**Background**

A toy brand that sells online wants a remote control humanoid toy robot for children from six years up. Buyers choose it from pictures and a short video. They send it back if it arrives broken, falls over or loses a limb. The brand already has an infrared handset with a 38 kHz carrier, which is packed with the toy and is not part of this job.

**Goals**

- Walk with visible steps and swinging arms, glide, and turn both ways, with the body upright and without falling.
- Reach at least 0.15 m/s on hard floors and table tops.
- Obey the handset from in front and from behind, and react to a hand held before the chest.
- Play songs and light its eyes.
- Let a child pose head, arms and hands. A posed hand holds a 20 g accessory.
- Take no harm when a child forces an arm during play.
- Play for 1 hour on a charge, at 3.7 V and an average of 2 W.

**Constraints**

- 100,000 a year.
- At least 230 mm tall. Upright with hanging arms, it fits a space 300 mm high, 200 mm wide and 120 mm deep.
- At most 500 g.
- Recharged within 3 hours by the brand's 5 V USB lead, which ends in a 2.5 × 0.7 mm barrel plug.
- The battery can be reached only with a tool, and a service desk can replace it.
- Nothing that a child can grip breaks or comes off at a pull of 90 N, or when the toy falls from 0.85 m.
- Indoor use, to EN 71, ASTM F963 and EN IEC 62115.
- The maker is a general toy factory with its own toolroom. It moulds, blows and casts plastics and metals, stamps, sews, prints and assembles electronics, and has the usual suppliers of turned, wire, rubber and electrical parts.

# The design

## What the brief asks of the body

I draw the robot 260 mm tall and expect 420 g, so it weighs 4.1 N. For the choices below I use the 500 g limit, 4.9 N. Three loads matter: the push on the floor, a posed arm with 20 g in its hand, and a child's 90 N pull.

## Steps without balancing

| Choice | Option | At the brief's limits | Result |
|---|---|---|---|
| Walking | Servo-driven legs | On one foot, 4.9 N × 35 mm = 0.17 N m at the hip, plus balance control | Any error is a fall |
| | Rigid legs on wheels | Glides and turns | No steps |
| | Driven wheels in each boot, free legs | Both feet stay on the floor; two motors | Chosen |
| Upright body | One pivot at hip and knee | Nothing holds body or sole level | Tips over |
| | Thigh and parallel link | Holds both level | Chosen |
| Arm swing | A motor in each arm | Two more motors and drivers | More to fail |
| | Rod from each thigh | Follows the step | Chosen |
| Hip pivot | Moulded 8 mm stub | At 40 MPa, 40 × 50 mm³ / 131 mm = 15 N sideways at the sole | Too weak |
| | 5 mm steel axle through both legs | Bends at an estimated 40 N | Chosen |

One motor runs while the other boot's gear drag holds its foot, and the legs swing. Both motors together make a glide; in opposition they make a turn.

## Legs that keep the soles flat

Hip and knee are 42.5 mm apart. The legs swing 18° each way, which sets the feet 2 × 42.5 × sin 18° = 26 mm apart. The link's pivots lie 12.1 mm from those of the thigh. Four pivots with 0.1 mm of play each allow 0.4 / 12.1 rad, about 2° of pitch.

The link's axle runs in a slot in each thigh, and the slot's ends stop the stride. A rocker between the legs takes a steel pin from each thigh, 8.5 mm ahead of the hip, so the legs swing oppositely. Both axles are pressed into one hip carrier up to a collar. E-clips keep the legs on.

## Two motors at the floor

Each boot has a 130-size motor at 9,000 rpm and four spur stages, 8:24, 10:25, 10:28 and 10:28, which give 58.8:1. The 25 mm tyres then turn at 153 rpm: π × 25 × 153 / 60 = 200 mm/s.

- **Running push:** 0.6 mN m × 58.8 × 0.66 = 23 mN m at the axle, or 1.9 N per boot. Rolling the whole toy takes about 0.2 N (4.1 N × 0.05).
- **Blocked:** a stalled motor gives 70 mN m, or 5.6 N. Half the toy's weight on one boot's tyres slips at about 2.05 × 0.8 = 1.6 N, so the tyres slip first.

Idler rollers stand 55 mm ahead of the driven axle. The boot clears the floor by 1.6 mm, which suits hard floors only.

## Arms that swing, pose and give way

A 74 mm rod joins each thigh's pin to a 10 mm crank at the shoulder, and the arm swings about 15° forward and 19° back. A spring presses the crank's sleeve on the shoulder through a rubber washer. Fitted, it gives 8.5 N/mm × 3.3 mm = 28 N. The arm slips at 28 × 0.8 × 4.5 mm = 0.1 N m, and the rod then carries 10 to 15 N.

Held out level, an arm of about 33 g and its 20 g load need 0.32 N × 55 mm + 0.2 N × 100 mm = 38 mN m. The clutch has 2.6 times that. Squeezed O-rings hold the other joints. I estimate 130 to 180 mN m at lift, swivel and elbow, and 20 mN m at the wrist, where a load 10 mm off the axis needs 2 mN m. All are to be tested. The neck turns 45° each way.

## Pieces and how they are made

At 100,000 a year, moulds suit nearly every plastic piece. The shells are halves, 1.6 mm thick, drafted from a seam, with screw bosses along the pull.

| Pieces | Material | Process and what it asks |
|---|---|---|
| Shells, thumbs, caps, trim, key, sole plates, gearbox lids, clamp bars | ABS | Injection moulding; tough, and takes solvent bonding |
| Hip carrier | ABS | Injection moulding; a slide for the rocker's pivot, axle holes reamed |
| Eye lenses | PC | Injection moulding; smoked, but lets the LEDs shine through |
| Links, rods, cranks, rocker, wheels, rollers, first and third gears | Acetal | Injection moulding; low friction |
| Motor pinions, second and output gears, shoulder shafts | PA6 | Injection moulding; each gear meets an acetal one |
| Tyres | TPE | Injection moulding; stretched over the rims |
| Axles, drive and crank pins | Cold-heading steel C10C | Formed from wire, with rolled knurls |
| Clutch springs; friction washers | Spring steel; NBR | Coiled; die-cut |
| Three boards | FR4 | Reflow soldering |

Bought: motors, cell, speaker, switch, jack, rear receiver, foam pad, 51 screws, 11 O-rings, washers, E-clips and gear pins.

## Power, light and leads

A flat 600 mAh lithium-polymer cell holds 0.6 × 3.7 = 2.2 Wh, enough for 1.1 h at 2 W. Charging at 0.3 A takes 2 h plus the taper. The controller keeps the motors off while the toy is plugged in.

Two 940 nm emitters and a 38 kHz receiver look out of the chest. Black tubes shut the emitters' light off from the receiver. A second receiver looks out of the back of the head. The speaker sounds through a grille in the back.

Two wires run down each leg close to its pivots, gripped once in the boot and twice in the thigh. The head's wires pass through an 11 mm hole in the neck. The arms have none.

## Closing it and opening it again

1. Build each gear train into its sole plate and screw on the lid.
2. Stack each leg on its outer halves, lay in the motor lead and close it.
3. Build the arms from the thumb up, and the head.
4. Press the axles into the carrier; add rocker, legs, clips and thigh pads.
5. Fit chest plate, port tubes, key and boards to the torso front, lay in arms and legs, and press in the crank pins.
6. Add the head, plug in the leads and screw on the back.

Six screws open the back. Its leads are at least 130 mm long, so it can lie beside the front. Two more screws free the cell.

## Check against the brief

| Target | Verdict |
|---|---|
| At least 230 mm tall; fits 300 × 200 × 120 mm | Met: 260 mm tall, under 180 mm wide, about 100 mm deep |
| 500 g | 420 g estimated; to be weighed |
| 0.15 m/s | 0.20 m/s calculated for a glide; to be tested. Walking moves one boot at a time, so the body makes only 0.10 m/s; if the brand wants 0.15 m/s there too, which I have yet to ask, the gearing must change |
| Steps, glide, turns, arm swing, no falls | To be tested |
| Handset front and rear, hand sensing | Provided; range to be tested |
| Songs and lit eyes | Provided; to be tested |
| Posing, 20 g in the hand | Calculated; grip to be tested |
| Forced arm | Shoulder slips at 0.1 N m; to be tested. **Missed** where shoulder shaft, swivel stub, elbow stop or wrist takes the force, as in the pull below |
| 1 hour at 3.7 V, 2 W | 1.1 h calculated; to be tested |
| Charge in 3 h by the given lead | Plug fits; about 2 h plus taper, to be tested |
| Battery behind a tool, replaceable | Met |
| 90 N pull | **Missed:** swivel stub, elbow stop and wrist bear an estimated 20 to 70 N at the fingertips, the shoulder shaft 17 mm³ × 60 MPa / 120 mm = 9 N across a raised arm, the hip axle 40 N sideways, the link's lower pivot 40 N at a trailing sole, the thumb's root 11 mm³ × 40 MPa / 10 mm = 44 N across its tip; neck, knees, pads, caps, key and tyres to be tested |
| 0.85 m drop; standards | To be tested |
| 100,000 a year | Processes suit it; not costed |

Before release, the hip axle, the shoulder shaft, the stubs at swivel and wrist, the elbow stop, the thumb's root and the link's lower pivot, with the plastic round them, must be made strong enough for the 90 N pull and a forced arm. The pull puts 90 N × 131 mm = 11.8 N m on the hip and 90 N × 120 mm = 10.8 N m on the shoulder of a raised arm. Which sections and materials bear the loads at all these places, and how the thin shells round them take them up, has still to be worked out. The model doesn't have these stronger parts yet.

One other weakness stays open. Nothing senses or centres the stride, so steps are timed and the legs may drift to a stop in a long glide; whether timed steps bring them back is to be tested. But with timing alone, a jammed motor would draw 0.75 A until its move ends or the driver's thermal cut-out opens, which is 2.8 W of heat in a closed boot. So the main board needs a 0.1 Ω resistor in the motor driver's ground lead, and the controller must read the voltage across it; neither is in the design so far. One motor gives 30 mV running and 75 mV stalled; two give 60 mV, and 105 mV when one of them stalls. Above 50 mV for one motor or 80 mV for two, the controller is to cut the motors off, after a time that a heating test with repeated starts has yet to set.

design.py (build123d, millimetres) builds the pieces and their assembly, and ends with product, the parts list, where each made piece names the folder of its shop programs. Its other words: bodies: what moves as one, the first standing still; joins: how the copies of a body hold; joints: a tree, each at 0 in the pose drawn; holds_by: the pair that keeps a setting, or hand, or load; flexible: thin and springy; stops: copies that meet at the end of a range; loops: pins that close a linkage; couples: gears, screws, belts and cables; rolls: how it runs on the floor; cables: drawn only; order: each copy with the way it comes from, and how far; show: about six seconds of the product at work; along: threaded on before the wire is fixed; yearly: how many are made in a year; spec: the ratings, loads, sizes and flows of such a product; drives: what moves each axis; tools: tool points with their payload. Part 1 of 4:

FILE: design.py
"""QZ-01 infrared remote-control toy robot: moulded shells, a gearmotor in each boot, parallelogram legs that swing the arms."""

import itertools
import math
from functools import cache

from build123d import *


# ---------------------------------------------------------------- mouldings and screws
WALL, RIB = 1.6, 1.2
DRAFT, BOSS_DRAFT, SHELL_DRAFT = 1.0, 0.6, 2.0  # degrees
PLAY, GRIP, GLUE_GAP = 0.2, 0.05, 0.1  # on the diameter: running fits, bores pressed on knurls, glued pegs
REAMED_GRIP = 0.03  # bores in ABS that are reamed for a knurled pin or axle
PIVOT_PLAY = 0.1  # the four gauged and greased pivots of each leg, which keep the torso upright
CORD, CORD_SQUEEZED, GROOVE_W = 1, 0.85, 1.3  # O-rings that give neck, wrists and thumbs their drag
NECK_RING, WRIST_RING, THUMB_RING = 14, 9, 3
ARM_RING, ARM_CORD, ARM_SQUEEZED, ARM_GROOVE_W = 8, 1.5, 1.15, 1.9  # O-rings that hold lift, swivel and elbow
LEAD, WIRE_CHAMFER = 0.3, 0.2  # lead-ins of pegs, pins and bores
SCREW_D, SCREW_L, SHORT_SCREW_L, SCREW_HEAD_D, SCREW_HEAD_H = 2.2, 8, 6.5, 4.2, 1.8  # ST2.2 pan-head screws for plastics
PILOT_D, PILOT_L, CLEAR_D, BOSS_D = 1.8, 14, 2.4, 4.6
WELL_D, TUBE_D, SPIGOT = 4.7, 7.1, 0.8  # the well that a screw's head sinks into, and the cup that takes the boss
WASHER_D, WASHER_BORE, WASHER_T = 8, 2.7, 0.8  # DIN 9021 M2.5
PEG_D, SOCKET_D = 3, (5.4, 4)  # the socket, and the post under the peg
PANEL_LINE = (0.6, 0.3)  # width and depth of the lines scored into face and caps

# ---------------------------------------------------------------- head (x, height over its centre, forward)
HEAD_Z, HEAD_R, CHEEK_X, JAW_FULLNESS = 236.2, 22.6, 20, 0.74
CROWN_T, CROWN_HALF, CROWN_PEG_X, NOSE_Y = 1.1, 15.6, 7, -2.2
CROWN_TAIL = 42  # degrees behind the top; it ends above the head's screws
EYE_TURN, EYE_SEAT, EYE_D, EYE_RIM, EYE_DOME_D, EYE_RISE = 30, 21.1, 16, 1.1, 12.6, 1.6
EYE_SOCKET_SLOPE = 30  # degrees; the cheek rises from the eye's seat
EYE_STUB_D, EYE_STUB_BORE, EYE_STUB_Z = 6.6, 4.2, 13.8
MOUTH, MOUTH_SEAT = [(0, -11), (3.6, -10.3), (4.9, -11.7), (2.8, -13.4), (0, -13.8)], 18.2
JAW_LINE = [(0, -6), (13.5, -6), (13.5, -14.2), (7, -17.4), (0, -18.4)]
EAR_R, EAR_TAIL, EAR_H, EAR_DISH_D, EAR_PEG_Y = 10.8, 18.5, 2.8, 14, 5
NECK_D, NECK_BORE, NECK_FLANGE_D, NECK_FLANGE_Y, NECK_RING_Y = NECK_RING + 2 * CORD_SQUEEZED, 11, 20, -26.8, -23.9
NECK_LUG_R, NECK_LUG_W, NECK_TURN = 13.5, 4.2, 45
HEAD_SCREWS = [(0, 12.5), (10, -9.5), (-10, -9.5)]
EYE_BOARD, EYE_BOARD_Z = (30, 10), 10
RECEIVER_D, RECEIVER_L, RECEIVER_Z, LENS_R = 9, 7, -20.4, 2  # the handset's second receiver looks out of the back of the head

# ---------------------------------------------------------------- torso (x, height, forward)
# height, half width, (front depth, back depth), fullness
CHEST_ROWS = [(164, 35, (31.4, 23), .8), (175, 36.5, (32, 23.6), .8), (186, 36.5, (31.6, 24), .8), (198, 36, (29.3, 24), .78), (207, 33, (26, 22.6), .72),
              (212, 29, (21, 19.4), .68), (216, 24, (13, 14), .64), (219, 18, (5, 7), .6)]
CAGE_ROWS = [(150, 26.2, (25, 18.2), .8), (157, 28.8, (26.4, 19.4), .8), (164, 31.2, (27.8, 20.6), .8), (172, 32.6, (28.4, 21), .8), (182, 32.6, (28, 21), .8), (194, 29, (24, 19), .8)]
CAGE_OUTLINE = [(0, 190), (40, 190), (40, 152.4), (26, 152.4), (19, 153.4), (15.2, 155.9), (16.4, 162), (10, 174), (0, 174)]
# The breast stands out over the ribs: (x, height, forward) of its edge, and of the foot of its bevel.
BREAST_EDGE = [(23.6, 222, 14), (23.6, 208.4, 21), (26.7, 200.2, 24.6), (30.4, 188.3, 25), (23.4, 180.6, 29.6), (16.3, 173.2, 31.2), (10, 173.2, 32), (9, 173.2, 32)]
BREAST_FOOT = [(25.6, 224, 8), (25.8, 209, 15), (28.6, 200.6, 19.6), (32, 187.4, 20.4), (25.8, 176, 24), (17.8, 167.8, 27), (12.6, 167.8, 27.6), (9.4, 172.4, 27.6)]
BACK_SHARE = 0.74  # of those depths on the back
# the raised rim of an arm's socket: x, bottom, widest, top, (front depth, back depth), fullness bottom, fullness top
RIM_ROWS = [(20, 172, 192, 211.4, (19.6, 17.4), .62, .72), (27, 172, 192, 211.4, (19.6, 17.4), .62, .72), (28.6, 168, 192, 214, (22.6, 20), .62, .72),
            (32.4, 169, 192, 213.4, (22.2, 19.6), .62, .72), (35, 176, 192, 210.6, (19, 16.8), .62, .72)]
SOCKET_X = 34.4
# faceted bodies: height, half width, then the corners from the side to the front, each (x, (front depth, back depth))
WAIST_ROWS = [(144, 25.8, (25.2, (13.4, 8.6)), (20.6, (19.6, 14)), (9, (24.6, 17.6))), (154, 25.8, (25.2, (13.4, 8.6)), (20.6, (19.8, 14.2)), (9, (25.4, 17.8))),
              (180, 25.8, (25.2, (13.6, 9)), (20.6, (21.4, 16.6)), (9, (27.6, 20)))]
BELT_ROWS = [(140, 30.6, (29.4, (17.4, 12)), (19.6, (23.2, 18.8)), (8, (25.4, 20))), (148.2, 30, (28.8, (17.4, 12)), (19.6, (23.2, 18.8)), (8, (25.4, 20))),
             (150.6, 25, (24.2, (12, 8)), (18, (19.8, 14.6)), (8, (23.6, 16.8)))]
HIP_ROWS = [(117.4, 14.6, (14.2, (6, 10)), (7, (11, 14.6))), (123, 20.1, (19.7, (12.6, 16.6)), (10, (17.4, 21))), (130, 20.1, (19.7, (15.8, 17.2)), (10, (20.6, 22))),
            (141, 20.1, (19.7, (17.2, 16.4)), (10, (24, 20.4))), (149, 20.1, (19.7, (16.4, 13)), (10, (23, 16.4)))]
PELVIS_ROWS = [(112, 11, (5, 7), .62), (115, 15.5, (11, 14.5), .66), (120, 18.4, (16.2, 19.2), .72), (126, 19, (17.6, 20), .74), (133, 18.4, (17.6, 19.4), .74)]
CROTCH_Z, BELT_Z, TORSO_TOP = 114, 143, 217.4
COLLAR_Z, COLLAR_R, COLLAR_FALL = 213, 64, ((9.5, 15), 15)  # from so far (forward, backward) the scoop falls away, at that angle
PLATE_OUTLINE = [(0, 207.8), (22.8, 208.2), (26, 200), (29.6, 188.5), (16, 173.8), (0, 173.8)]
PECTORAL = [(9.6, 212), (5.6, 196), (5, 189.5), (6.4, 187), (6.4, 182), (4.6, 179), (4.6, 170), (40, 170), (40, 212)]
PLATE_TAB = [(0, 212), (5.6, 212), (4.4, 200.5), (0, 200.5)]
PLATE_T, PLATE_RELIEF = 1.1, 0.6
PLATE_PEGS = [(9.5, 200), (-9.5, 200), (12, 177.6), (-12, 177.6)]
PORT_Z, PORT_PITCH, PORT_D, PORT_BORE, PORT_FRONT, PORT_WEB = 184.7, 10, 7.4, 5.4, 34, 1.1
MIDDLE_PORT, PORT_DISH_D, PORT_DISH_Z = (5.8, 33.6), 12, (32.8, 33.4)  # mouth and front of the middle tube; the dish round it, foot and rim
EMITTER_ROOM, BEZEL_SHOULDER = (6.4, 2.4), 28.7  # round the flange of a 5 mm LED; where the tubes' feet end
RECEIVER_ROOM, RECEIVER_STAND, RECEIVER_BODY = (-3.6, -7.6, 3.6, 3.4), 3.4, 2.8  # Minicast case on bent legs: 5 x 6.95 x 2.8 and its lens
RIB_ARMOUR, RIB_RISE = [(9.8, 173), (10.2, 179), (40, 179), (40, 165), (32.6, 163.8), (18.3, 161.2), (16, 161.8)], 1.2
FLANK_RIDGE, FLANK_RISE = [(16.8, 160), (23.4, 159.8), (23.4, 159.2), (16.4, 157.6)], 0.6
# belly plates: outline, depth of the face, its lean in x and in height, the point that the depth is given at, the angle of its bevel
MIDDLE_PLATES = [([(0, 172.6), (8, 172.6), (12.8, 164.4), (0, 164.4)], 29.2, (0, -0.06), (0, 168), 8),
                 ([(0, 165), (8.8, 165), (8.7, 160.3), (5.1, 155.5), (0, 155.5)], 28.6, (0, 0.04), (0, 160), 10),
                 ([(0, 156), (3.3, 156), (3.3, 146), (0, 146)], 27, (0, 0.1), (0, 150), 10),
                 ([(0, 144.4), (3.4, 144.4), (3.6, 143), (2.4, 141.4), (0, 141.4)], 27.9, (0, 0.16), (0, 144), 30),
                 ([(0, 140.2), (3.1, 140.2), (5, 142.4), (8.7, 142.4), (11.7, 138.6), (8.8, 135), (0, 135)], 26, (0, 0.36), (0, 138.6), 12),
                 ([(0, 135.6), (7.1, 135.6), (7.3, 128), (3.2, 123.4), (0, 123.4)], 21.4, (0, 0.38), (0, 128), 12)]
SIDE_PLATES = [([(6.8, 152.2), (11.2, 151.3), (17.2, 141.4), (16.8, 140), (10, 139.6), (4.8, 144.3)], 28.4, (-0.27, 0.2), (6.8, 152.2), 22),
               ([(7, 165), (14, 165), (13.8, 157.6), (5.6, 157.6)], 26.7, (-0.24, -0.04), (11, 160), 8),
               ([(17.6, 148.6), (27.8, 147.6), (28.2, 144), (20.6, 144), (17.6, 147.6)], 22.4, (-0.6, 0), (23.4, 146), 10),
               ([(15.6, 154), (17.6, 154), (17.6, 149), (15.6, 149)], 22.5, (-0.4, 0), (16.6, 151), 20),
               ([(21, 153.4), (23, 153.4), (23, 149), (21, 149)], 18.8, (-1.4, 0), (22, 151), 20),
               ([(6, 137.6), (13.9, 138.2), (13.8, 128.6), (7.6, 124), (6, 124)], 20.3, (-0.1, 0.36), (10, 128), 14)]
ARMOUR_DEPTH = 3
TORSO_SCREWS = [(27.5, 186), (-27.5, 186), (25, 163.5), (-25, 163.5), (8, 142.5), (-8, 142.5)]
TORSO_MEET = 3
KEY_Z, KEY_W, KEY_H, KEY_FRONT, KEY_TRAVEL = 167, 7.4, 9.6, 33.6, 2
KEY_BACK, KEY_FLANGE, KEY_OVERTRAVEL = 20.2, 1.4, 0.4  # the switch reaches its own ends before the key meets its slot

# ---------------------------------------------------------------- electrics
BOARD_T, BOARD_CORNER = 1.2, 1.5
MAIN_BOARD, MAIN_BOARD_Y, MAIN_BOARD_Z = (43, 48), 176, 15  # size, height of its middle, forward
MAIN_HOLES = [(18, 20.8), (-18, 20.8), (18, -12.5), (-18, -12.5)]
SENSOR_BOARD, SENSOR_BOARD_Z, SENSOR_HOLE_X = (42, 17.6), 20, 17.5
SWITCH_BODY, SWITCH_LEVER, SWITCH_PITCH = (4.4, 9, 5), (2, 4), 2
CELL, CELL_Y, CELL_Z = (25.5, 37.5, 8.3), 166, -14.8  # 802535 pouch with its protection circuit
FENCES, FENCE_Z = ((163, 169), (172, 185)), 2  # they keep the slack of the leads from the arm rods; the jack's lead passes between them
SPEAKER_D, SPEAKER_T, MAGNET_D, MAGNET_T, SPEAKER_Y, SPEAKER_Z = 27, 2.2, 14, 2.6, 194, -19.4
CLAMP_X, CLAMP_BEND, GRILLE_D, GRILLE_PITCH = 18, 0.25, 1.6, 4.2
CELL_BAR_Y, FOAM, FOAM_SQUEEZED = 155, (20, 6, 2), 1.4
JACK_AT, JACK_D, JACK_L, JACK_Z, JACK_NOSE = (-20.5, 172), 7.6, 9, -19.4, (6, 4)
PLUG_H, PLUG_PITCH = 6, 2
# JST PH sockets on the back of the main board, all between the arm rods: place on the board, turn, pins. Only the two motors' plugs are alike.
SOCKETS = {"cell": (0, -20.2, 0, 3), "left motor": (-8.6, -20.2, 0, 2), "right motor": (8.6, -20.2, 0, 2), "back": (10.6, 0.5, 90, 4),
           "head": (6.8, 20.2, 180, 6), "sensors": (-7.6, 20.2, 180, 5)}
SENSOR_SOCKET, EYE_SOCKET = (0, 2.6), (6.4, 0)
CELL_WIRE_D, WIRE_D, SIGNAL_D = 1.3, 0.9, 0.7  # 24, 28 and 30 AWG
LOOP = (9.5, 12)  # half width and half height of the leads' service loops
CORD_GRIP, CORD_GRIP_W, CORD_GRIP_GAP = 5.7, 2, 0.8  # behind a screw, two ribs pinch the motor's lead

# ---------------------------------------------------------------- arms (outward, up, forward), drawn for the left one, hanging
SHOULDER_X, SHOULDER_Z = 35.3, 200
SHOULDER_ROWS = [(-2, -23, 2, 11.8, 14.2, .72, .76), (6, -17.8, 2, 13.4, 13.8, .68, .76), (25.5, -12.4, 1.5, 14, 12.8, .7, .8)]
LIFT, SHOULDER_R, SHOULDER_DEPTH, RING_D, DOME_D = (13, 1.5), 12.5, 15, 18, 12.4
SHOULDER_CREASES = [[(1.2, 9), (7.6, 10), (7.6, 11), (1.2, 10.4)], [(1.2, 5.4), (3.6, 6.4), (3.6, 7.4), (1.2, 6.8)], [(1.4, -5), (8.4, -10.4), (8.4, -11.4), (1.4, -17.6)]]
SHOULDER_CREST, CREST_HALF = [(0.4, 9), (0.4, 12.6), (9, 15.4), (13, 13.4), (13, 9)], 6
SHOULDER_PEGS = [(3, 9.4), (3.4, -7.4)]
LIFT_RANGE = (12, 90)
BALL_R, BALL_HALF, ARM_PEG = 9.2, 7.8, (0, -14.5)
LOBE, LOBE_R, LOBE_HALF = (0, -7), 7.3, 7.4  # the barrel reaches out of the shoulder's slot
ARM_NECK_D, ARM_NECK_END, ARM_FLARE = 12.4, -21.3, (14.8, 3)  # the neck flares toward the elbow block: diameter, length
SWIVEL_D, SWIVEL_BORE, SWIVEL_WALL, SWIVEL_FLANGE = ARM_RING + 2 * ARM_SQUEEZED, 4.8, 2.8, (14, 1.8)
WRIST_D, WRIST_BORE, WRIST_FLANGE = WRIST_RING + 2 * CORD_SQUEEZED, 5.6, (13.6, 1.6)
UPPER_ARM, FOREARM = 38, 39
BLOCK_TOP, BLOCK_COLLAR = -21.5, (17.6, 0.8)  # where the neck enters, and the round collar there
BLOCK_ROWS = [(-41, -9.5, 0, 9.4, 11.2, 2.6, 1.2), (-32.5, -12, 0, 11.8, 11.4, 4, 2.8), (-26, -13.2, 0, 12, 11.2, 5, 3.4), (-19.5, -9.8, 0, 10.2, 8.8, 4, 3.4)]
BLOCK_HEM, BLOCK_GAP = [(-14.5, -25.4), (-5, -32.8), (0, -37), (16, -37)], 0.4  # the block reaches round the elbow's disc, so far from it
BLOCK_PEG = (8.4, -30.4)
ELBOW_R, ELBOW_HALF, ELBOW_CAP_Z, ELBOW_DISH_D, ELBOW_RANGE = 6.7, 5.5, 12, 9, 90
ELBOW_HUB_R, STOP_ARC = 4.4, 140  # the stop lug runs round the hub
LIFT_SEAT, ELBOW_SEAT = BALL_HALF + PLAY, ELBOW_HALF + PLAY  # where the screws seat the back halves on the journals
FOREARM_ROWS = [(-41, -9, 0, 9.5, 10, 3, 3), (-30, -11.5, 0, 12.5, 12, 4, 4), (-20, -14, 0, 14, 13, 5, 4), (-12, -12.5, 0, 14, 12.5, 4.5, 4), (2, -10, 0, 12.5, 11, 3, 3)]
FOREARM_BOUNDS = [(-20, -FOREARM), (20, -FOREARM), (20, -1), (10.5, -1), (8, -4), (-3.9, -4), (-20, -24.8)]
FOREARM_SCREW, FOREARM_LEAN = (0, -29.5), 7  # front and back lean away from the seam
FOREARM_DENT, DENT_Z = [(-14.6, -16), (-13.1, -21), (-13.5, -27), (-16, -27), (-16, -16)], 1.2  # a shallow V that runs out in the leaning front as a triangle
WRIST_GAP = 0.2
# the steps of the hand: outline, (front depth, back depth), the edge that is broken
HAND_CUFF = ([(-10.2, 0, 3.6), (5.8, 0, 3), (9.8, -5.4), (10, -10.2), (-3, -11.2), (-10.2, -10.2, 4.8)], (12.2, 13), 0.8)
HAND_PALM = ([(-3.4, -5), (9.2, -5), (9.4, -14), (7.4, -23), (0.8, -23), (0.6, -17.4, 6), (-3.4, -10)], (10.8, 12.4), 0.5)
HAND_PLATE = ([(4, -1), (10.2, -4.8, 6), (12.4, -12, 12), (12.4, -18.6), (4, -19.4)], (8.4, 12), 0.9)
HAND_ROLLS = [([(4, -16), (10.4, -16), (10.2, -22, 0.8), (4, -22.4)], (9.4, 11.6), 0.6), ([(3, -20), (8.4, -20), (8.2, -25.6, 0.8), (3, -26)], (8.6, 11.2), 0.6)]
FINGERS = [(6.6, -18), (6.6, -29.6, 1.6), (-0.6, -29.8, 9), (-6, -32.6, 3.4), (-11.6, -31, 2.4), (-8.6, -25.4, 7), (-2.6, -22.4), (1.4, -21.6), (1.4, -18)]
# the middle finger stands out, the others step back from it: side, how far, depth
FINGER_STEPS = [(1, 0, 4.6), (1, 0.9, 11.4), (-1, 0.45, 13)]
FINGER_CORE = [(4, -19), (4, -26.8), (-1.4, -27.2), (-6.2, -29.8, 1), (-8, -29.2, 0.5), (-6.6, -27, 2), (-1.8, -24.8), (2.6, -24), (2.6, -19)]
KNUCKLE, KNUCKLE_D, KNUCKLE_Z = (3, -21), 7.4, 12.8
HAND_SCREW = (4.4, -9.4)
THUMB_AT, THUMB_R, THUMB_Z, THUMB_T, THUMB_ANGLE, THUMB_RANGE = (-4.8, -5.4), 2.9, 4.2, 5, 215, (-25, 20)
# the thumb's three segments from its pivot, along its root: outline and thickness
THUMB_SEGMENTS = [([(5.9, -3), (12.8, -3.5, 0.4), (10.6, 2.5, 0.4), (5.9, 2.5)], THUMB_T), ([(11.4, -2.8), (15, -0.2, 0.6), (11, 4.2, 0.5), (8.8, 1.4)], 4.3),
                  ([(13, -0.2), (15.9, 2, 0.6), (15.5, 5.6, 4), (17, 8.6, 1), (14, 10, 1.2), (11.4, 6.2, 3), (11.4, 2)], 3.6)]
THUMB_ROOT, THUMB_SOCKET = 3.8, 1.2  # width of the root; depth of the pin's socket
THUMB_CORE = [(7.2, -1.6), (10.8, -1.9), (9.7, 1.1), (7.2, 1.1)]

# ---------------------------------------------------------------- arm drive, all
ROD_X, ROD_T, ROD_W, ROD_EYE_R = 15, 2, 3.6, 3.5
ROD_RIB_W, ROD_RIB_H, ROD_RIB_ENDS = 1.6, 0.5, (18, 8)
PIN_D, PIN_HEAD_D, PIN_HEAD_T, CRANK_PIN_L = 3, 5.5, 1.2, 6
DRIVE_R, DRIVE_PIN_L, DRIVE_PIN_END, DRIVE_BOSS_D = 8.5, 24, 9.8, 6.2  # steel pin in the thigh, ahead of the hip
CRANK_R, CRANK_X, CRANK_T, CRANK_DISC_R, SLEEVE_D, SLEEVE_BORE, SLEEVE_END = 10, 19.8, 2, 8, 12, 9, 34.4
CRANK_RISE = 15  # degrees; with the legs upright the crank points backward and a little up
SHAFT_D, SHAFT_HEAD, SHAFT_HEAD_T, SHAFT_END = 5.6, 9, 1.8, 23.6
SPRING_D, SPRING_WIRE, SPRING_COILS, SPRING_FREE = 8, 1, 3.5, 12.5  # 28 N as fitted: the arm slips at 0.1 N m
FRICTION_T, FRICTION_BORE = 1, 5.9
ROCKER_ARM, ROCKER_Z, ROCKER_T, PRONG_R, ROCKER_PIVOT_D = 12.5, 6.9, 4, 1.3, 6

# ---------------------------------------------------------------- legs (backward, up, outward), drawn for the left one, upright
LEG_X, HIP_Z, KNEE_Z, HIP_R, STRIDE = 35, 131, 88.5, 11, 18
KNEE, HIP, ANKLE = (0, KNEE_Z), (0, HIP_Z), (18.5, 29.5)
LINK_OFFSET, LINK_Z, LINK_T, LINK_W, LINK_EYE_R, LINK_POST_D = (11, -5), -9.2, 9, 4.6, 4.2, 5
LINK_FLANGE, LINK_WEB, LINK_POST_END, LINK_POST_CORE = 1.4, 2, -12.8, 2
HIP_AXLE_D, AXLE_END_D, AXLE_STEP_X, AXLE_COLLAR, AXLE_LEAD = 5, 4, 30, (6.4, 1), 0.8  # both axles through the hips
AXLE_KNURL = (-5, 5)  # in the middle, so that both ends of the hole stay smooth under the legs' load
CLIP_D, CLIP_GROOVE, CLIP_T, CLIP_MOUTH = 7, 3.2, 0.6, 2.8  # DIN 6799 3.2
CARRIER, CARRIER_HALF, CARRIER_FLANGE, CARRIER_RIB = (-4.1, 121.9, 15.1, 135.1), 20.2, 1.2, 2.6
KNEE_R, KNEE_SCALLOP, EAR_GAP = 7.3, 9.4, 0.3
TONGUE = (8.5, 12.5)  # outer and inner half
KNEE_CAP_D, KNEE_BARREL_D, KNEE_CAP_L, KNEE_CAP_RIM, KNEE_SPIGOT_D, KNEE_SPIGOT_L = 18.6, 14.6, 8.8, 5.2, 11.8, 3
# height, front, crest, back, (outer depth, inner depth), fullness front, fullness back
THIGH_ROWS = [(86, -24, -3, 17.5, (15.5, 19.5), .7, .76), (96, -24, -3, 17.5, (14.8, 19.5), .7, .76), (112, -20.5, -2, 18, (11.8, 19.5), (.68, .74), .8),
              (124, -16.5, -1, 19, (9.6, 19.5), (.68, .88), .88), (142, -14, 0, 19, (8.2, 19.5), (.7, .92), .86)]
HEM_Z, HEM_RISE = 91, 5
THIGH_STEP_Z, THIGH_FLAT = 111, 14.5
THIGH_SCREWS, WIRE_SLOT, WIRE_SLOT_W = [(-2.2, 107.5), (-2.2, 118.5)], (2.5, 138), 2.4
PAD_OUTLINE = [(0, 137), (4.4, 137), (8, 132.5), (8, 104.6), (4.4, 100.4), (0, 100.4)]
PAD_SEAT, PAD_H, PAD_LEAN, PAD_SLOTS = 8.6, 6.6, 7, (-6, 0, 6)
PAD_PEGS = [(0, 113), (0, 124.4)]
HOOK_Y, HOOK_W, HOOK_T, HOOK_L, HOOK_BARB = 113, 5, 1.1, 6, 0.7
# backward, bottom, crest, top, (outer depth, inner depth), fullness bottom, fullness top
FOOT_ROWS = [(-51.5, -6, 9, 36, (29.8, 26.4), .76, .6), (-10, -5, 8, 37, (30.2, 26.6), .88, .57), (2, -4, 7, 37, (30, 26.2), .92, .53),
             (20, -4, 6, 35, (29.2, 25.2), .92, .52), (43, -4, 6, 32, (28.4, 24.6), .92, .52)]
TOE_LENGTH, HEEL_LENGTH, SOLE_Z = 33, 15, 1.6
SHIN_ROWS = [(20, -20, 14, 37, (20, 16), .6, .75), (36, -17, 16, 38, (22, 17), .6, .75), (48, -15.5, 16, 37.5, (23, 18), .6, .72), (58, -17, 12, 34, (22, 18), .6, .7),
             (67, -20, 5, 27, (18, 18), .62, .68), (73, -22.5, 0, 22, (15.3, 18.3), .64, .72), (78, -26, -3, 19.5, (15, 19), .66, .78), (90, -26, -3, 19, (14.6, 19), .66, .78)]
SHIN_PLATE, SHIN_PLATE_RISE = [(-30, 57.5), (-13, 56.5), (-4, 51.5), (3, 44), (8, 36), (8, 26), (-30, 26)], 0.35
CUFF_FRONT, CUFF_LIP, CUFF_BACK = -21, (-32, 78.5), (30, 81)
# The band stands on the instep; the toe cap, which runs on as the sole's rim, stands over the band and ends in a lip.
BAND = [(-46, 42), (-40, 24), (-31, 14), (-19, 6), (50, 6), (50, 22), (37, 21), (30, 13.4), (4, 13.4), (-4, 19), (-10, 27.4, 6), (-18.4, 27), (-23, 34), (-25, 46)]
TOE_CAP = [(-70, -2), (-70, 44), (-38, 44), (-35, 28), (-29.5, 19.4), (-21.5, 19.6, 6), (-15, 10.2), (36, 9.4), (56, 13), (56, -2)]
TOE_LIP = [(-41.2, 44), (-37.9, 27), (-31.6, 17.2), (-29.9, 19.4), (-35.3, 27.9), (-38.3, 44)]
BAND_RISE, TOE_CAP_RISE, TOE_LIP_RISE = 0.7, 2, 2.7
INSTEP = [((-13.6, 39.6), 13, 8.5), ((-9.6, 38.4), 10.4, 14)]  # barrels on the instep: place, diameter, half length
# three ribs on each half of the toe cap: their edge toward the seam, width, bottom and top
TOE_RIBS, TOE_RIB_H = [(4.2, 3.8, 11.5, 23.5), (13, 3.6, 11.5, 22.5), (19, 2.8, 12.5, 20.5)], 0.9
TOE_RIB_STEP = 0.2  # toward the seam a rib rises along the mould's pull, from a step that the mould lets go
CALF_VENTS = [(9, 57.5), (13, 57), (17, 55)]
ANKLE_D, ANKLE_SEAT, ANKLE_CAP_H, ANKLE_FACE_D, ANKLE_DISH_D = 32, (21.5, 17), 5.6, 24.5, 16.4
ANKLE_PEG_R, ANKLE_PEGS = 7, (20, 160)
BOOT_SCREWS = [((-11, 70), 0), ((-43, 13.6), 2), ((36.8, 18), -1)]  # place, where the halves' bosses meet

# ---------------------------------------------------------------- drive in the boot (across, backward, up), all
FOOT_MIDDLE = 2.2
MODULE, SHIFT, BACKLASH, FACE = 0.5, 0.3, 0.1, 2.2
GEAR_PLAY, PINION_GRIP, PINION_HUB = 0.15, 0.04, (4.6, 2.2)  # the pinion's hub takes the knurl of the motor's shaft
DIMPLE_D, DIMPLE_DEPTH, DIMPLE_R = 1.2, 0.3, 1.8  # it keeps the gate's scar below a gear's thrust face
STAGES = [(8, 24), (10, 25), (10, 28), (10, 28)]  # 58.8 : 1
LAYERS = (-9.6, -7.1, -4.6, -2.1)  # where each stage begins across the boot
AXLE_Y, AXLE_D, WHEEL_D, WHEEL_X, WHEEL_W, TYRE_T = 20, 2, 25, 12.3, 4.5, 2
WHEEL_RIM_D = WHEEL_D - 2 * TYRE_T + 0.5  # the tyre is stretched over it
ROLLER_Y, ROLLER_D, ROLLER_X, ROLLER_W = -35, 12, 7.3, 4
GEAR_PIN_D, GEAR_PIN_X, GEAR_PINS, HUB_D = 1.5, -11, (8, 14, 14), 4  # ISO 2338 pins
MOTOR_X, MOTOR_L, MOTOR_W, MOTOR_H = -2.7, 25, 20, 15  # size 130
MOTOR_NOSE, MOTOR_TAIL, MOTOR_SHAFT = (6, 1.6), (10, 2), 9.5
TROUGH_X, TROUGH_STEP, TROUGH_END, CASE_WALL = -10, -4.7, 1.1, 2
SOLE_OUTLINE = [(0, 32.6), (18.8, 32.6), (22, 22), (22, -27), (13.6, -42.4), (0, -42.4)]
FLOOR_Z, FLOOR_TOP, TAB_TOP, TAB_X, TAB_Y = 2, 3.7, 4.95, 24.2, (-27.4, 12)
TOE_TAB = (16.5, -35, 21.5, -28.5)
APRON_T, HOOD_END = 2.5, 16
CASE_SCREWS = [(7.6, 9), (0, -30.8), (-15.6, -9)]

NECK_POSE = 17
# swing (forward is negative), lift, swivel, elbow, wrist
ARM_POSE = {1: (15, 42, 92, 63, -85), -1: (-88, 23, -11, 44, 11)}


# ---------------------------------------------------------------- shapes that the mouldings share
# Every shell is drawn with its seam in the XY plane and is pulled along Z; side is +1 or -1.

def slope(degrees):
    return math.tan(math.radians(degrees))


def around(radius, degrees, about=(0, 0)):
    return about[0] + radius * math.cos(math.radians(degrees)), about[1] + radius * math.sin(math.radians(degrees))


def of_side(value, side):
    """A size that is one number, or (plus side, minus side)."""
    return value[side < 0] if isinstance(value, tuple) else value


def both_ways(half):
    """A symmetric outline from its right half, listed from top to bottom."""
    return list(half) + [(-x, *rest) for x, *rest in reversed(half) if x]


def evened(rows, count):
    """Rows at even steps, on curves through the given ones that never overshoot them."""
    steps = [math.hypot(b[0] - a[0], max(abs(b[i] - a[i]) for i in (1, 3, 4))) for a, b in zip(rows, rows[1:])]
    rates = [[(v - u) / h for u, v in zip(a, b)] for a, b, h in zip(rows, rows[1:], steps)]
    leans = [rates[0], *([2 * p * q / (p + q) if p * q > 0 else 0 for p, q in zip(a, b)] for a, b in zip(rates, rates[1:])), rates[-1]]
    out = []
    for i in range(count):
        s, k = i * sum(steps) / (count - 1), 0
        while k < len(steps) - 1 and s > steps[k]:
            s, k = s - steps[k], k + 1
        t, h = s / steps[k], steps[k]
        out.append([(1 + 2 * t) * (1 - t) ** 2 * a + t * (1 - t) ** 2 * h * p + t * t * (3 - 2 * t) * b + t * t * (t - 1) * h * q
                    for a, b, p, q in zip(rows[k], rows[k + 1], leans[k], leans[k + 1])])
    return out


def neighbours(rows):
    return [(rows[max(k - 1, 0)], row, rows[min(k + 1, len(rows) - 1)]) for k, row in enumerate(rows)]


def closed_end(row, length, fullness):
    """Rows that round an end off over length: fullness 1 is a dome, 0.4 nearly a barrel."""
    s, low, crest, high, depth, *rest = row
    return [[s + length * (1 - math.sqrt(1 - f * f)), crest + (low - crest) * f, crest, crest + (high - crest) * f, depth * f ** fullness, *rest]
            for f in (0.1, 0.25, 0.4, 0.55, 0.7, 0.82, 0.92, 0.98, 1)]


def half_section(row, side, base, lean, along, faceted):
    """Half a cross-section, from seam to seam: two fair quarters, or flats with bevels."""
    s, low, crest, high, depth, k_low, k_high = row
    at = (lambda a, h: Vector(s, a, side * h)) if along == "X" else (lambda a, h: Vector(a, s, side * h))
    if faceted:
        knee_low, knee_high = depth - k_low, depth - k_high
        corners = [at(low, base), at(low + lean * knee_low, knee_low), at(low + lean * knee_low + k_low, depth),
                   at(high - lean * knee_high - k_high, depth), at(high - lean * knee_high, knee_high), at(high, base)]
        return Wire.make_polygon(corners)
    quarters = []
    for foot, k in ((low, k_low), (high, k_high)):
        rise = k * (depth - base)
        tilt = math.copysign(min(lean * rise, 0.4 * abs(crest - foot)), crest - foot)
        quarters.append([at(foot, base), at(foot + tilt, base + rise), at(crest + k * (foot + tilt - crest), depth), at(crest, depth)])
    return Wire([Edge.make_bezier(*quarters[0]), Edge.make_bezier(*reversed(quarters[1])), Edge.make_line(at(high, base), at(low, base))])


def hull(rows, side, inset=0.0, along="Y", start=None, end=None, faceted=False, count=18, draft=SHELL_DRAFT):
    """Half of a sculpted body, lofted through rows (station, low edge, crest, high edge, depth, fullness low, fullness high).
    Fullness 0.55 is an ellipse and 1 nearly square; in a faceted hull it is the size of the bevel. With an inset it is the room inside;
    with no count it runs straight from row to row."""
    rows = [[of_side(size, side) for size in row] for row in rows]
    grown = lambda a, b, i: inset * min(math.hypot(1, (b[i] - a[i]) / (b[0] - a[0])), 2)
    bevel = 0.6 * inset * faceted
    rows = [[r[0], r[1] + grown(a, b, 1), r[2], r[3] - grown(a, b, 3), r[4] - grown(a, b, 4), r[5] - bevel, r[6] - bevel] for a, r, b in neighbours(rows)]
    rows[0][0] += inset
    rows[-1][0] -= inset
    if start:
        rows = closed_end(rows[0], start[0] - inset, start[1]) + rows[1:]
    if end:
        rows = rows[:-1] + closed_end(rows[-1], inset - end[0], end[1])[::-1]
    steep = lambda a, b: 1 if faceted else min(math.hypot(1, max(abs(b[1] - a[1]), abs(b[3] - a[3])) / (b[0] - a[0])), 4)
    return Solid.make_loft([half_section(r, side, -past(inset), slope(draft) * steep(a, b), along, faceted) for a, r, b in neighbours(evened(rows, count) if count else rows)], ruled=not count)


def past(inset):
    """A room reaches a little past the seam, so that it opens the shell."""
    return max(inset, 0) / 4


def shrunk(points, by):
    """An outline with each side moved inward."""
    turn = math.copysign(1, sum(a[0] * b[1] - b[0] * a[1] for a, b in zip(points, [*points[1:], points[0]])))
    out = []
    for before, here, after in zip([points[-1], *points[:-1]], points, [*points[1:], points[0]]):
        u, v = (Vector(here[:2]) - Vector(before[:2])).normalized(), (Vector(after[:2]) - Vector(here[:2])).normalized()
        move = Vector(-u.Y - v.Y, u.X + v.X) * (turn * by / (1 + u.dot(v)))
        convex = math.copysign(1, turn * u.cross(v).Z)
        out.append((here[0] + move.X, here[1] + move.Y, *[max(r - convex * by, 0.2) for r in here[2:]]))
    return out


def outline(points, z=0.0):
    """A closed wire through corners (x, y) or (x, y, radius)."""
    edges, ends = [], []
    for before, here, after in zip([points[-1], *points[:-1]], points, [*points[1:], points[0]]):
        corner = Vector(*here[:2], z)
        if len(here) == 2:
            ends.append((corner, corner))
            edges.append([])
            continue
        u, v = (Vector(*before[:2], z) - corner).normalized(), (Vector(*after[:2], z) - corner).normalized()
        half = math.acos(u.dot(v)) / 2
        a, b = corner + u * (here[2] / math.tan(half)), corner + v * (here[2] / math.tan(half))
        ends.append((a, b))
        edges.append([Edge.make_three_point_arc(a, corner + (u + v).normalized() * (here[2] / math.sin(half) - here[2]), b)])
    return Wire([e for arc, here, after in zip(edges, ends, [*ends[1:], ends[0]]) for e in (*arc, Edge.make_line(here[1], after[0]))])


def prism(points, z0, z1, draft=None, inset=0.0):
    """An outline at z0 drawn to z1, narrowing by the draft (widening if it is negative)."""
    narrowing = abs(z1 - z0) * slope(DRAFT if draft is None else draft)
    if not narrowing:
        return Solid.extrude(Face(outline(shrunk(points, inset), z0)), (0, 0, z1 - z0))
    return Solid.make_loft([outline(shrunk(points, inset), z0), outline(shrunk(points, inset + narrowing), z1)], ruled=True)


def rectangle(x0, y0, x1, y1, *radius):
    return [(x0, y0, *radius), (x1, y0, *radius), (x1, y1, *radius), (x0, y1, *radius)]


def block(x0, y0, x1, y1, z0, z1, draft=None):
    return prism(rectangle(x0, y0, x1, y1), z0, z1, draft)


def turned(profile, at=(0, 0), side=1):
    """A solid of revolution about Z from its (radius, height) outline; a third number rounds a corner."""
    if any(len(corner) > 2 for corner in profile):
        face = Plane.XZ.location * Face(outline([(r, side * z, *rounded) for r, z, *rounded in profile]))
    else:
        face = Face(Wire.make_polygon([(r, 0, side * z) for r, z in profile]))
    return Pos(*at) * Rot(0, 0, 17) * Solid.revolve(face, 360, Axis.Z)


def post(at, d, z0, z1, draft=None):
    """A round post of diameter d at z0 that narrows toward z1 (a widening pin, if the draft is negative)."""
    return turned([(0, z0), (d / 2, z0), (d / 2 - abs(z1 - z0) * slope(BOSS_DRAFT if draft is None else draft), z1), (0, z1)], at)


def bore(at, d, z0, z1):
    return post(at, d, z0, z1, 0)


def lying(profile, along, at=(0, 0)):
    """A solid of revolution whose axis lies in the seam, along X or Y."""
    face = Face(Wire.make_polygon([(s, 0, r) if along == "X" else (0, s, r) for r, s in profile]))
    axis = Axis.X if along == "X" else Axis.Y
    return Pos(*at) * Solid.revolve(face.rotate(axis, 90), 360, axis)


def bearing(d, s0, s1, along, at=(0, 0)):
    return lying([(0, s0), (d / 2, s0), (d / 2, s1), (0, s1)], along, at)


def dome(at, d, z0, rise, side=1, skirt=0.5):
    """A round cap with a crowned top."""
    r = d / 2
    rim, top, foot = Vector(r, 0, side * z0), Vector(0, 0, side * (z0 + rise)), side * (z0 - skirt)
    arc = Edge.make_three_point_arc(rim, Vector(r / 2, 0, side * (z0 + crown_height(r, rise, r / 2))), top)
    corners = [top, Vector(0, 0, foot), Vector(r + skirt * slope(5), 0, foot), rim]
    return Pos(*at) * Solid.revolve(Face(Wire([arc, *(Edge.make_line(a, b) for a, b in zip(corners, corners[1:]))])), 360, Axis.Z)


def crown_height(r, rise, at):
    radius = (r * r + rise * rise) / (2 * rise)
    return math.sqrt(radius * radius - at * at) - radius + rise


def one(shape):
    """The largest solid of a result."""
    return max(shape.solids(), key=lambda s: s.volume)


def formed(adds, cuts=(), within=()):
    """Bodies united, less others, kept within others again."""
    with BuildPart() as form:
        for body in adds:
            add(body)
        for body in cuts:
            add(body, mode=Mode.SUBTRACT)
        for body in within:
            add(body, mode=Mode.INTERSECT)
    return form.part


# ---------------------------------------------------------------- the skin: each form is half a limb, or with an inset the room in it
def symmetric(rows):
    return [(s, -half, 0, half, depth, k, k) for s, half, depth, k in rows]


def flipped(points):
    return [(-x, y, *r) for x, y, *r in points]


def turned_about(point, degrees, about=(0, 0)):
    c, s, x, y = math.cos(math.radians(degrees)), math.sin(math.radians(degrees)), point[0] - about[0], point[1] - about[1]
    return about[0] + c * x - s * y, about[1] + s * x + c * y


def fan(about, first, last, half_width, reach):
    """What a bar of that half width sweeps as it turns about a pivot from the first angle to the last."""
    angles = [first + (last - first) * k / 3 for k in range(4)]
    heel = around(half_width / math.cos(math.radians(last - first) / 2), (first + last) / 2 + 180, about)
    corner = lambda a, out, way: around(out, a, around(half_width, a + 90 * way, about))
    return [corner(first, 0, -1), corner(first, reach, -1), *(around(1.2 * reach, a, about) for a in angles[1:3]), corner(last, reach, 1), corner(last, 0, 1), heel]


def armour(points, depth, lean, about, bevel):
    """A plate with a flat, leaning face and bevelled sides, which run on down to the shell with a draft."""
    top, thick = lambda p: depth + lean[0] * (p[0] - about[0]) + lean[1] * (p[1] - about[1]), ARMOUR_DEPTH
    sections = [(2 * thick, thick * (slope(bevel) + slope(SHELL_DRAFT))), (thick, thick * slope(bevel)), (0, 0)]
    corners = [p for p in points if p[0]]
    return Solid.make_loft([Wire.make_polygon([(*p, top(p) - down) for p in shrunk(corners, -wider)]) for down, wider in sections], ruled=True)


def facets(rows, side, inset, sunk=0.0):
    """Half of a body with flat facets, from row to row; with an inset the room in it, whose rows may lie lower."""
    sections = []
    for height, half, *corners in rows:
        right = [*((x, of_side(depth, side)) for x, depth in reversed(corners)), (half, -inset - past(inset))]
        sections.append(Wire.make_polygon([(x, height - sunk, side * z) for x, z in shrunk(both_ways(right), inset)]))
    return Solid.make_loft(sections, ruled=True)


@cache
def chest_hull(side, inset):
    return hull(symmetric(CHEST_ROWS), side, inset, count=16)


def cage_hull(side, inset):
    return hull(symmetric(CAGE_ROWS), side, inset, count=10)


def breast_bounds(side, inset):
    """What is kept of the chest: the seat of the plate with its bevel."""
    def ring(corners, wider, level=None):
        flat = shrunk([c[:2] for c in both_ways(corners)], inset - wider)
        return Wire.make_polygon([(*p, side * (c[2] * of_side((1, BACK_SHARE), side) - inset / 2 if level is None else level)) for p, c in zip(flat, both_ways(corners))])
    return Solid.make_loft([ring(BREAST_FOOT, 0.5, -1), ring(BREAST_FOOT, 0), ring(BREAST_EDGE, 0), ring(BREAST_EDGE, -0.4, 36)], ruled=True)


def socket_rims(side, inset):
    rows = RIM_ROWS if not inset else [RIM_ROWS[0], (SOCKET_X + 2, *RIM_ROWS[0][1:])]
    rim = formed([hull(rows, side, inset, "X", count=0)], [], [prism(rectangle(0, 150, SOCKET_X, 230), -side, 30 * side, DRAFT, inset)])
    return [rim, rim.mirror(Plane.YZ)]


@cache
def torso_form(side, inset=0.0):
    r, start, fall = COLLAR_R + inset, of_side(COLLAR_FALL[0], side), COLLAR_FALL[1]
    collar = turned([(0, -2), (r, -2), (r + 0.4, start), (r + 0.4 + 30 * slope(fall), start + 30), (0, start + 30)], (0, COLLAR_Z + COLLAR_R), side)
    breast = formed([chest_hull(side, inset)], [collar], [breast_bounds(side, inset)])
    cage = formed([cage_hull(side, inset)], [], [prism(both_ways(CAGE_OUTLINE), -side, 34 * side, BOSS_DRAFT, inset)])
    waist = formed([facets(WAIST_ROWS, side, inset), facets(BELT_ROWS, side, inset, inset)], [], [prism(rectangle(-50, BELT_Z, 50, TORSO_TOP), -side, 40 * side, DRAFT, inset)])
    bowl = formed([hull(symmetric(PELVIS_ROWS), side, inset, count=10)], [], [prism(rectangle(-30, CROTCH_Z, 30, 160), -side, 30 * side, 3, inset)])
    return formed([breast, *socket_rims(side, inset), cage, waist, facets(HIP_ROWS, side, inset), bowl])


def cage_relief(outline_right, rise, side, root=0.0):
    """A pair of plates that follow the ribs."""
    plate = formed([cage_hull(side, -rise)], [], [prism(outline_right, side * (root or -1), 34 * side, BOSS_DRAFT)])
    return [plate, plate.mirror(Plane.YZ)]


def eye_place(way):
    return Rot(0, way * EYE_TURN, 0) * Pos(0, 0, EYE_SEAT)


def ball(radius, side=1):
    """A sphere with its poles on X and its seam on the far side."""
    return Solid.make_sphere(radius).rotate(Axis.Y, 90).rotate(Axis.X, 90 - 90 * side)


def skull(side, inset):
    """A ball above the ears, with full cheeks and jaw below them."""
    r, k = HEAD_R - inset, JAW_FULLNESS
    profile = [Edge.make_three_point_arc((0, r), around(r, 45), (r, 0)), Edge.make_bezier((r, 0), (r, -k * r), (k * r, -r), (0, -r)), Edge.make_line((0, -r), (0, r))]
    beyond = 10 * bool(inset)
    return Solid.revolve(Face(Wire(profile)).rotate(Axis.Y, 90 + 90 * side - beyond), 180 + 2 * beyond, Axis.Y)


@cache
def head_form(side, inset=0.0):
    cheeks = prism(rectangle(-CHEEK_X, -40, CHEEK_X, 40), -past(inset) * side, 30 * side, DRAFT, inset)
    seat, rise = EYE_D / 2 + 0.3 + inset / 4, 4
    socket = turned([(0, -inset), (seat, -inset), (seat + rise / slope(EYE_SOCKET_SLOPE), rise - inset), (0, rise - inset)])
    return formed([skull(side, inset)], [eye_place(way) * socket for way in (1, -1) if side > 0], [cheeks])


def hem(y):
    """The thigh's lower edge, which rises toward the front."""
    return y, HEM_Z + (-y - KNEE_R) * slope(HEM_RISE)


@cache
def thigh_form(side, inset=0.0):
    tongue = of_side(TONGUE, side)
    bodies = [hull(THIGH_ROWS, side, inset, end=(HIP_R, 0.4))]
    cuts = [post(KNEE, 2 * (KNEE_SCALLOP + inset), side * (tongue - inset), side * 25, -3)]
    if side > 0:
        bodies.append(prism(both_ways(PAD_OUTLINE), 2, PAD_SEAT + 0.5, 2, inset - 1.4))
        cuts.append(prism(both_ways(PAD_OUTLINE), PAD_SEAT - inset, 20, -12, -0.2 - inset))
    else:
        cuts.append(prism(rectangle(-60, THIGH_STEP_Z, 60, 180), inset - THIGH_FLAT, -24, -35, -inset / 2))
    bounds = [hem(-40), hem(-KNEE_R), (30, HEM_Z + 3), (30, 150), (-40, 150)]
    upper = formed(bodies, cuts, [prism(bounds, -side, 25 * side, DRAFT, inset)])
    return formed([upper, post(KNEE, 2 * (KNEE_R - inset), -past(inset) * side, side * (tongue - inset), DRAFT)])


@cache
def foot_hull(side, inset):
    return hull(FOOT_ROWS, side, inset, "X", start=(TOE_LENGTH, 1), end=(HEEL_LENGTH, 0.6), count=24)

def boot_bounds(side, inset=0.0):
    """Sole and cuff; the thigh's hem lands on the cuff at the end of the stride."""
    stop = [turned_about(hem(y), STRIDE, KNEE) for y in (-KNEE_R, CUFF_FRONT)]
    return prism([(-70, SOLE_Z), (60, SOLE_Z), (60, CUFF_BACK[1]), CUFF_BACK, *stop, CUFF_LIP, (-70, CUFF_LIP[1])], -side, 40 * side, DRAFT, inset)


def ear_face(side):
    return of_side(TONGUE, side) + EAR_GAP + WALL


def boot_pockets(side, inset=0.0):
    return [post(ANKLE, ANKLE_D + 0.4 + 2 * inset, side * (of_side(ANKLE_SEAT, side) - inset), side * 36, -14),
            post(KNEE, KNEE_CAP_D + 0.5 + 2 * inset, side * (ear_face(side) - inset), side * 28, -2)]


def toe_rib(start, width, low, high, side):
    """A rib that follows the toe cap: each section is a strip over the cap, shorter toward the outer edge."""
    cap = foot_hull(side, -TOE_CAP_RISE)
    front = lambda y, z: min(hit.X for hit, _ in cap.find_intersection_points(Axis((0, y, side * z), (1, 0, 0))))
    sections, climb = [], (front((low + high) / 2, start + width) - front((low + high) / 2, start)) / width
    rise = TOE_RIB_H * math.hypot(1, climb)
    ramp = min((rise - TOE_RIB_STEP) / climb, width - 1.2)
    for across, shorter in ((0, 0), (ramp, 0.25), (width - 0.5, 0.5), (width, 1.2)):
        z, levels = start + across, [low + shorter + (high - low - 2 * shorter) * k / 4 for k in range(5)]
        crest = [Vector(max(front(y, z) - rise, front(y, start) - TOE_RIB_STEP + across * slope(DRAFT)), y, side * z) for y in levels]
        feet = [Vector(front(y, z) + 1, y, side * z) for y in (levels[-1] + 0.4, levels[2], levels[0] - 0.4)]
        sections.append(Wire([Edge.make_spline(crest, parameters=range(5)), *Wire.make_polygon([crest[-1], *feet, crest[0]], close=False).edges()]))
    return Solid.make_loft(sections, ruled=True)


def foot_relief(points, rise, side, inset=0.0):
    return formed([foot_hull(side, inset - rise)], [], [prism(points, -side, 36 * side, BOSS_DRAFT, inset)])


@cache
def boot_form(side, inset=0.0):
    seat = post(ANKLE, ANKLE_D + 4.4 - 2 * inset, side * 3, side * (of_side(ANKLE_SEAT, side) + 1), 2)
    bodies = [foot_hull(side, inset), hull(SHIN_ROWS, side, inset, count=24), seat, foot_relief(TOE_CAP, TOE_CAP_RISE, side, inset)]
    if not inset:
        plate = formed([hull(SHIN_ROWS, side, -SHIN_PLATE_RISE, count=24)], [], [prism(SHIN_PLATE, -side, 36 * side, 0.6)])
        bodies += [foot_relief(BAND, BAND_RISE, side), foot_relief(TOE_LIP, TOE_LIP_RISE, side), plate, *(toe_rib(*rib, side) for rib in TOE_RIBS),
                   *(turned([(0, 0), (d / 2, 0), (d / 2 - 0.3, h - 1.2), (d / 2 - 1.4, h), (0, h)], at, side) for at, d, h in INSTEP)]
    else:
        (x, y), d, half = INSTEP[0]
        bodies.append(prism(rectangle(x - d / 2 + 1, y - d, x + d, y + d / 2 - 1, 5), -past(inset) * side, side * (half - inset), 2, inset))
    return formed(bodies, boot_pockets(side, inset), [boot_bounds(side, inset)])


@cache
def shoulder_form(side, inset=0.0):
    top = SHOULDER_DEPTH - inset
    boss = turned([(0, 1), (SHOULDER_R - 0.8 - inset, 1), (SHOULDER_R - 1.1 - inset, 12.2 - inset / 2, 6 - inset), (RING_D / 2 - inset / 2, top, 2 - inset), (0, top)], LIFT, side)
    body = hull(SHOULDER_ROWS, side, inset, "X", end=(SHOULDER_R, 0.4), count=16)
    return formed([body, boss], [], [prism(rectangle(0, -40, 40, 40), 0 - past(inset) * side, 20 * side, BOSS_DRAFT, inset)])


def half_space(side, inset=0.0):
    return block(-40, -60, 40, 40, -past(inset) * side, 30 * side, 0)


@cache
def upper_arm_form(side, inset=0.0):
    barrel = lambda at, r, h: turned([(0, -2), (r, -2), (r, 0), (r - 0.15, h - 3), (r - 1.2, h - 0.6), (r - 2, h), (0, h)], at, side)
    waist, flare, end = ARM_NECK_D / 2 - inset, ARM_FLARE[0] / 2 - inset, ARM_NECK_END + inset
    neck = lying([(0, end - 0.1), (flare, end - 0.1 + flare * slope(SHELL_DRAFT)), (waist, ARM_NECK_END + ARM_FLARE[1] + inset / 4), (waist, -3), (0, -3)], "Y")
    return formed([barrel((0, 0), BALL_R - inset, BALL_HALF - inset), barrel(LOBE, LOBE_R - inset, LOBE_HALF - inset), neck], [], [half_space(side, inset)])


ELBOW = (0, -UPPER_ARM)


@cache
def block_form(side, inset=0.0):
    top = BLOCK_TOP - BLOCK_COLLAR[1]
    bounds = prism([(BLOCK_HEM[0][0], top), *BLOCK_HEM, (BLOCK_HEM[-1][0], top)], -past(inset) * side, 15 * side, DRAFT, inset)
    return formed([hull(BLOCK_ROWS, side, inset, faceted=True, count=0)], [post(ELBOW, 2 * (ELBOW_R + BLOCK_GAP + inset), -side, 15 * side, -BOSS_DRAFT)], [bounds])


@cache
def forearm_form(side, inset=0.0):
    return formed([hull(FOREARM_ROWS, side, inset, faceted=True, count=10, draft=FOREARM_LEAN)], [], [prism(FOREARM_BOUNDS, -past(inset) * side, 18 * side, DRAFT, inset)])


def slab(points, depth, edge, side, inset=0.0, back=0.0):
    """A drafted step with a broken edge, set back from its outline; with an inset the room in it."""
    top, edge = of_side(depth, side) - inset, edge * (not inset)
    narrowing = inset + back + (top - edge) * slope(DRAFT)
    levels = [(inset + back, -past(inset)), (narrowing, top - edge), *[(narrowing + edge, top)] * bool(edge)]
    return Solid.make_loft([outline(shrunk(points, by), side * z) for by, z in levels], ruled=True)


@cache
def hand_form(side, inset=0.0):
    steps = [(back, depth) for own, back, depth in FINGER_STEPS if own == side]
    bodies = [slab(*step, side, inset) for step in (HAND_CUFF, HAND_PALM, HAND_PLATE)]
    if inset:
        return formed([*bodies, prism(FINGER_CORE, -past(inset) * side, side * (steps[-1][1] - inset), BOSS_DRAFT, inset - WALL)])
    return formed([*bodies, *(slab(*step, side) for step in HAND_ROLLS), *(slab(FINGERS, depth, 0.5, side, back=back) for back, depth in steps)])


# ---------------------------------------------------------------- features that the shells share
def within(form, side, features):
    """Bosses and ribs, trimmed where they reach the middle of the wall."""
    beyond = block(-90, -90, 90, 260, 0, 70 * side, 0).cut(form(side, WALL / 2))
    return [max(feature.cut(beyond).solids(), key=lambda s: s.volume) for feature in features]


def heights(body, at):
    """Where a line along Z through that place meets the body's faces."""
    return [point for point, _ in body.find_intersection_points(Axis((*at, 0), (0, 0, 1)))]


def skin_height(form, side, at):
    """The least height of the outer face over a small circle."""
    return min(max(side * hit.Z for hit in heights(form(side), around(PILOT_D / 2, a, at))) for a in (0, 90, 180, 270))


def screw_boss(at, side, tip=0.0):
    """The boss that a screw cuts its thread in; its tip lies at that height toward its own side."""
    r = BOSS_D / 2
    return turned([(0, tip), (r - LEAD, tip), (r, tip + LEAD), (r + 40 * slope(0.5), tip + 40), (0, tip + 40)], at, side)


def pilot(form, at, side, tip=0.0, floor=None):
    floor = min(skin_height(form, side, at) - 1.3, tip + PILOT_L) if floor is None else floor
    return post(at, PILOT_D, side * (tip - 0.1), side * floor)


def screw_tube(at, side, seat=0.0):
    """The tube under a screw's head, with a cup for the boss of the other half."""
    cup, r = (BOSS_D + 0.15) / 2, TUBE_D / 2
    return turned([(0, seat), (cup, seat), (cup + 0.1, seat - SPIGOT), (r, seat - SPIGOT), (r + 45 * slope(BOSS_DRAFT), seat + 45), (0, seat + 45)], at, side)


def screw_well(at, side, seat=0.0):
    r = WELL_D / 2
    return turned([(0, seat - 1), (CLEAR_D / 2, seat - 1), (CLEAR_D / 2, seat + WALL), (r, seat + WALL), (r + 45 * slope(BOSS_DRAFT), seat + 45), (0, seat + 45)], at, side)


def peg(at, d, root, tip, fit=1.5, draft=BOSS_DRAFT):
    """A peg with a lead-in; it has the diameter d so far behind its tip."""
    way, r = math.copysign(LEAD, tip - root), lambda behind: d / 2 + (behind - fit) * slope(draft)
    return turned([(0, root), (r(abs(tip - root)), root), (r(LEAD), tip - way), (r(LEAD) - LEAD, tip), (0, tip)], at)


def half_bush(profile, side, at=(0, 0)):
    """One half of a flanged stub that lies in the seam along Y."""
    return formed([lying(profile, "Y", at)], [], [half_space(side)])


def groove(outer, ring_bore, at, way, width=GROOVE_W):
    """The part of a profile that takes an O-ring."""
    before, after = at - way * width / 2, at + way * width / 2
    return [(outer, before), (ring_bore / 2, before), (ring_bore / 2, after), (outer, after)]


def stub_profile(root, wall_at, way, wall, d, bore_d, flange_size, ring_bore, groove_w):
    """A swivel's stub and flange: it passes a hole of diameter d in a wall that begins at wall_at, and holds behind it."""
    neck, hollow, flange, behind = (d - PLAY) / 2, bore_d / 2, flange_size[0] / 2, wall_at + way * (wall + 0.2)
    cone, end = lambda r: way * (flange - r) * slope(SHELL_DRAFT), behind + way * flange_size[1]
    return [(hollow, root), (neck, root), *groove(neck, ring_bore, wall_at + way * wall / 2, way, groove_w), (neck, behind - cone(neck)),
            (flange, behind), (flange, end), (hollow, end + cone(hollow))]


def cord_grip(screw_at, side):
    """Two ribs behind a screw; the outer half's has a notch that is a little shallower than the motor's two wires are thick."""
    x, y = screw_at[0] + CORD_GRIP, screw_at[1]
    ribs = [rib(screw_at[0] + 2, y - RIB / 2, x - 1, y + RIB / 2, SPIGOT + 0.2, side), rib(x - 1.9, y - RIB / 2, x + 2.1, y + RIB / 2, 0, side)]
    notch = block(x - CORD_GRIP_W / 2, y - RIB, x + CORD_GRIP_W / 2, y + RIB, CORD_GRIP_GAP, -0.1, -5)
    return formed(ribs, [notch] * (side > 0))


def keeper_at(at, d, degrees):
    """The screw beside a round unit, whose washer holds it in its cup."""
    return around(d / 2 + BOSS_D / 2 + 0.3, degrees, at)


def unit_cup(at, d, back):
    """The cup for a round unit in a rear shell, which ends just short of the unit's back."""
    return post(at, d + GLUE_GAP + 2 * RIB, back - 0.5, -30, -DRAFT)


def score(profile, reach):
    """A panel line across a round cap; profile is the cap as deep as the line goes."""
    return formed([block(-reach, -PANEL_LINE[0] / 2, reach, PANEL_LINE[0] / 2, -1, 12, 0)], [turned(profile)])


def mirrored(piece, plane):
    """The same piece for the right side."""
    with BuildPart() as part:
        add(piece)
        mirror(about=plane, mode=Mode.REPLACE)
    return part.part


# ---------------------------------------------------------------- head
EYE_X = EYE_SEAT * math.sin(math.radians(EYE_TURN))
RECEIVER_BACK, RECEIVER_SCREW = RECEIVER_Z + RECEIVER_L, keeper_at((0, 0), RECEIVER_D, 180)


def head_notches():
    """Half holes in the seam: neck, ear pegs and crown pegs."""
    ears = [bearing(PEG_D + GLUE_GAP, way * (CHEEK_X - 3), way * (CHEEK_X + 1), "X", (0, y)) for way in (1, -1) for y in (EAR_PEG_Y, -EAR_PEG_Y)]
    crown = [bearing(PEG_D + GLUE_GAP, HEAD_R - 5, HEAD_R + 1, "Y", (x, 0)) for x in (CROWN_PEG_X, -CROWN_PEG_X)]
    return [bearing(NECK_BORE, NECK_FLANGE_Y - 1, 4 - HEAD_R, "Y"), *ears, *crown]


def neck(side):
    r, flange, rest = (NECK_D - PLAY) / 2, NECK_FLANGE_D / 2, COLLAR_Z + 1.1 - HEAD_Z
    return half_bush([(0, 1 - HEAD_R), (flange, 3.2 - HEAD_R), (flange, rest + 0.1), (r, rest), *groove(r, NECK_RING, NECK_RING_Y, -1),
                      (r, NECK_FLANGE_Y + 1.3), (flange, NECK_FLANGE_Y + 1.2), (flange, NECK_FLANGE_Y), (0, NECK_FLANGE_Y - flange * slope(SHELL_DRAFT))], side)
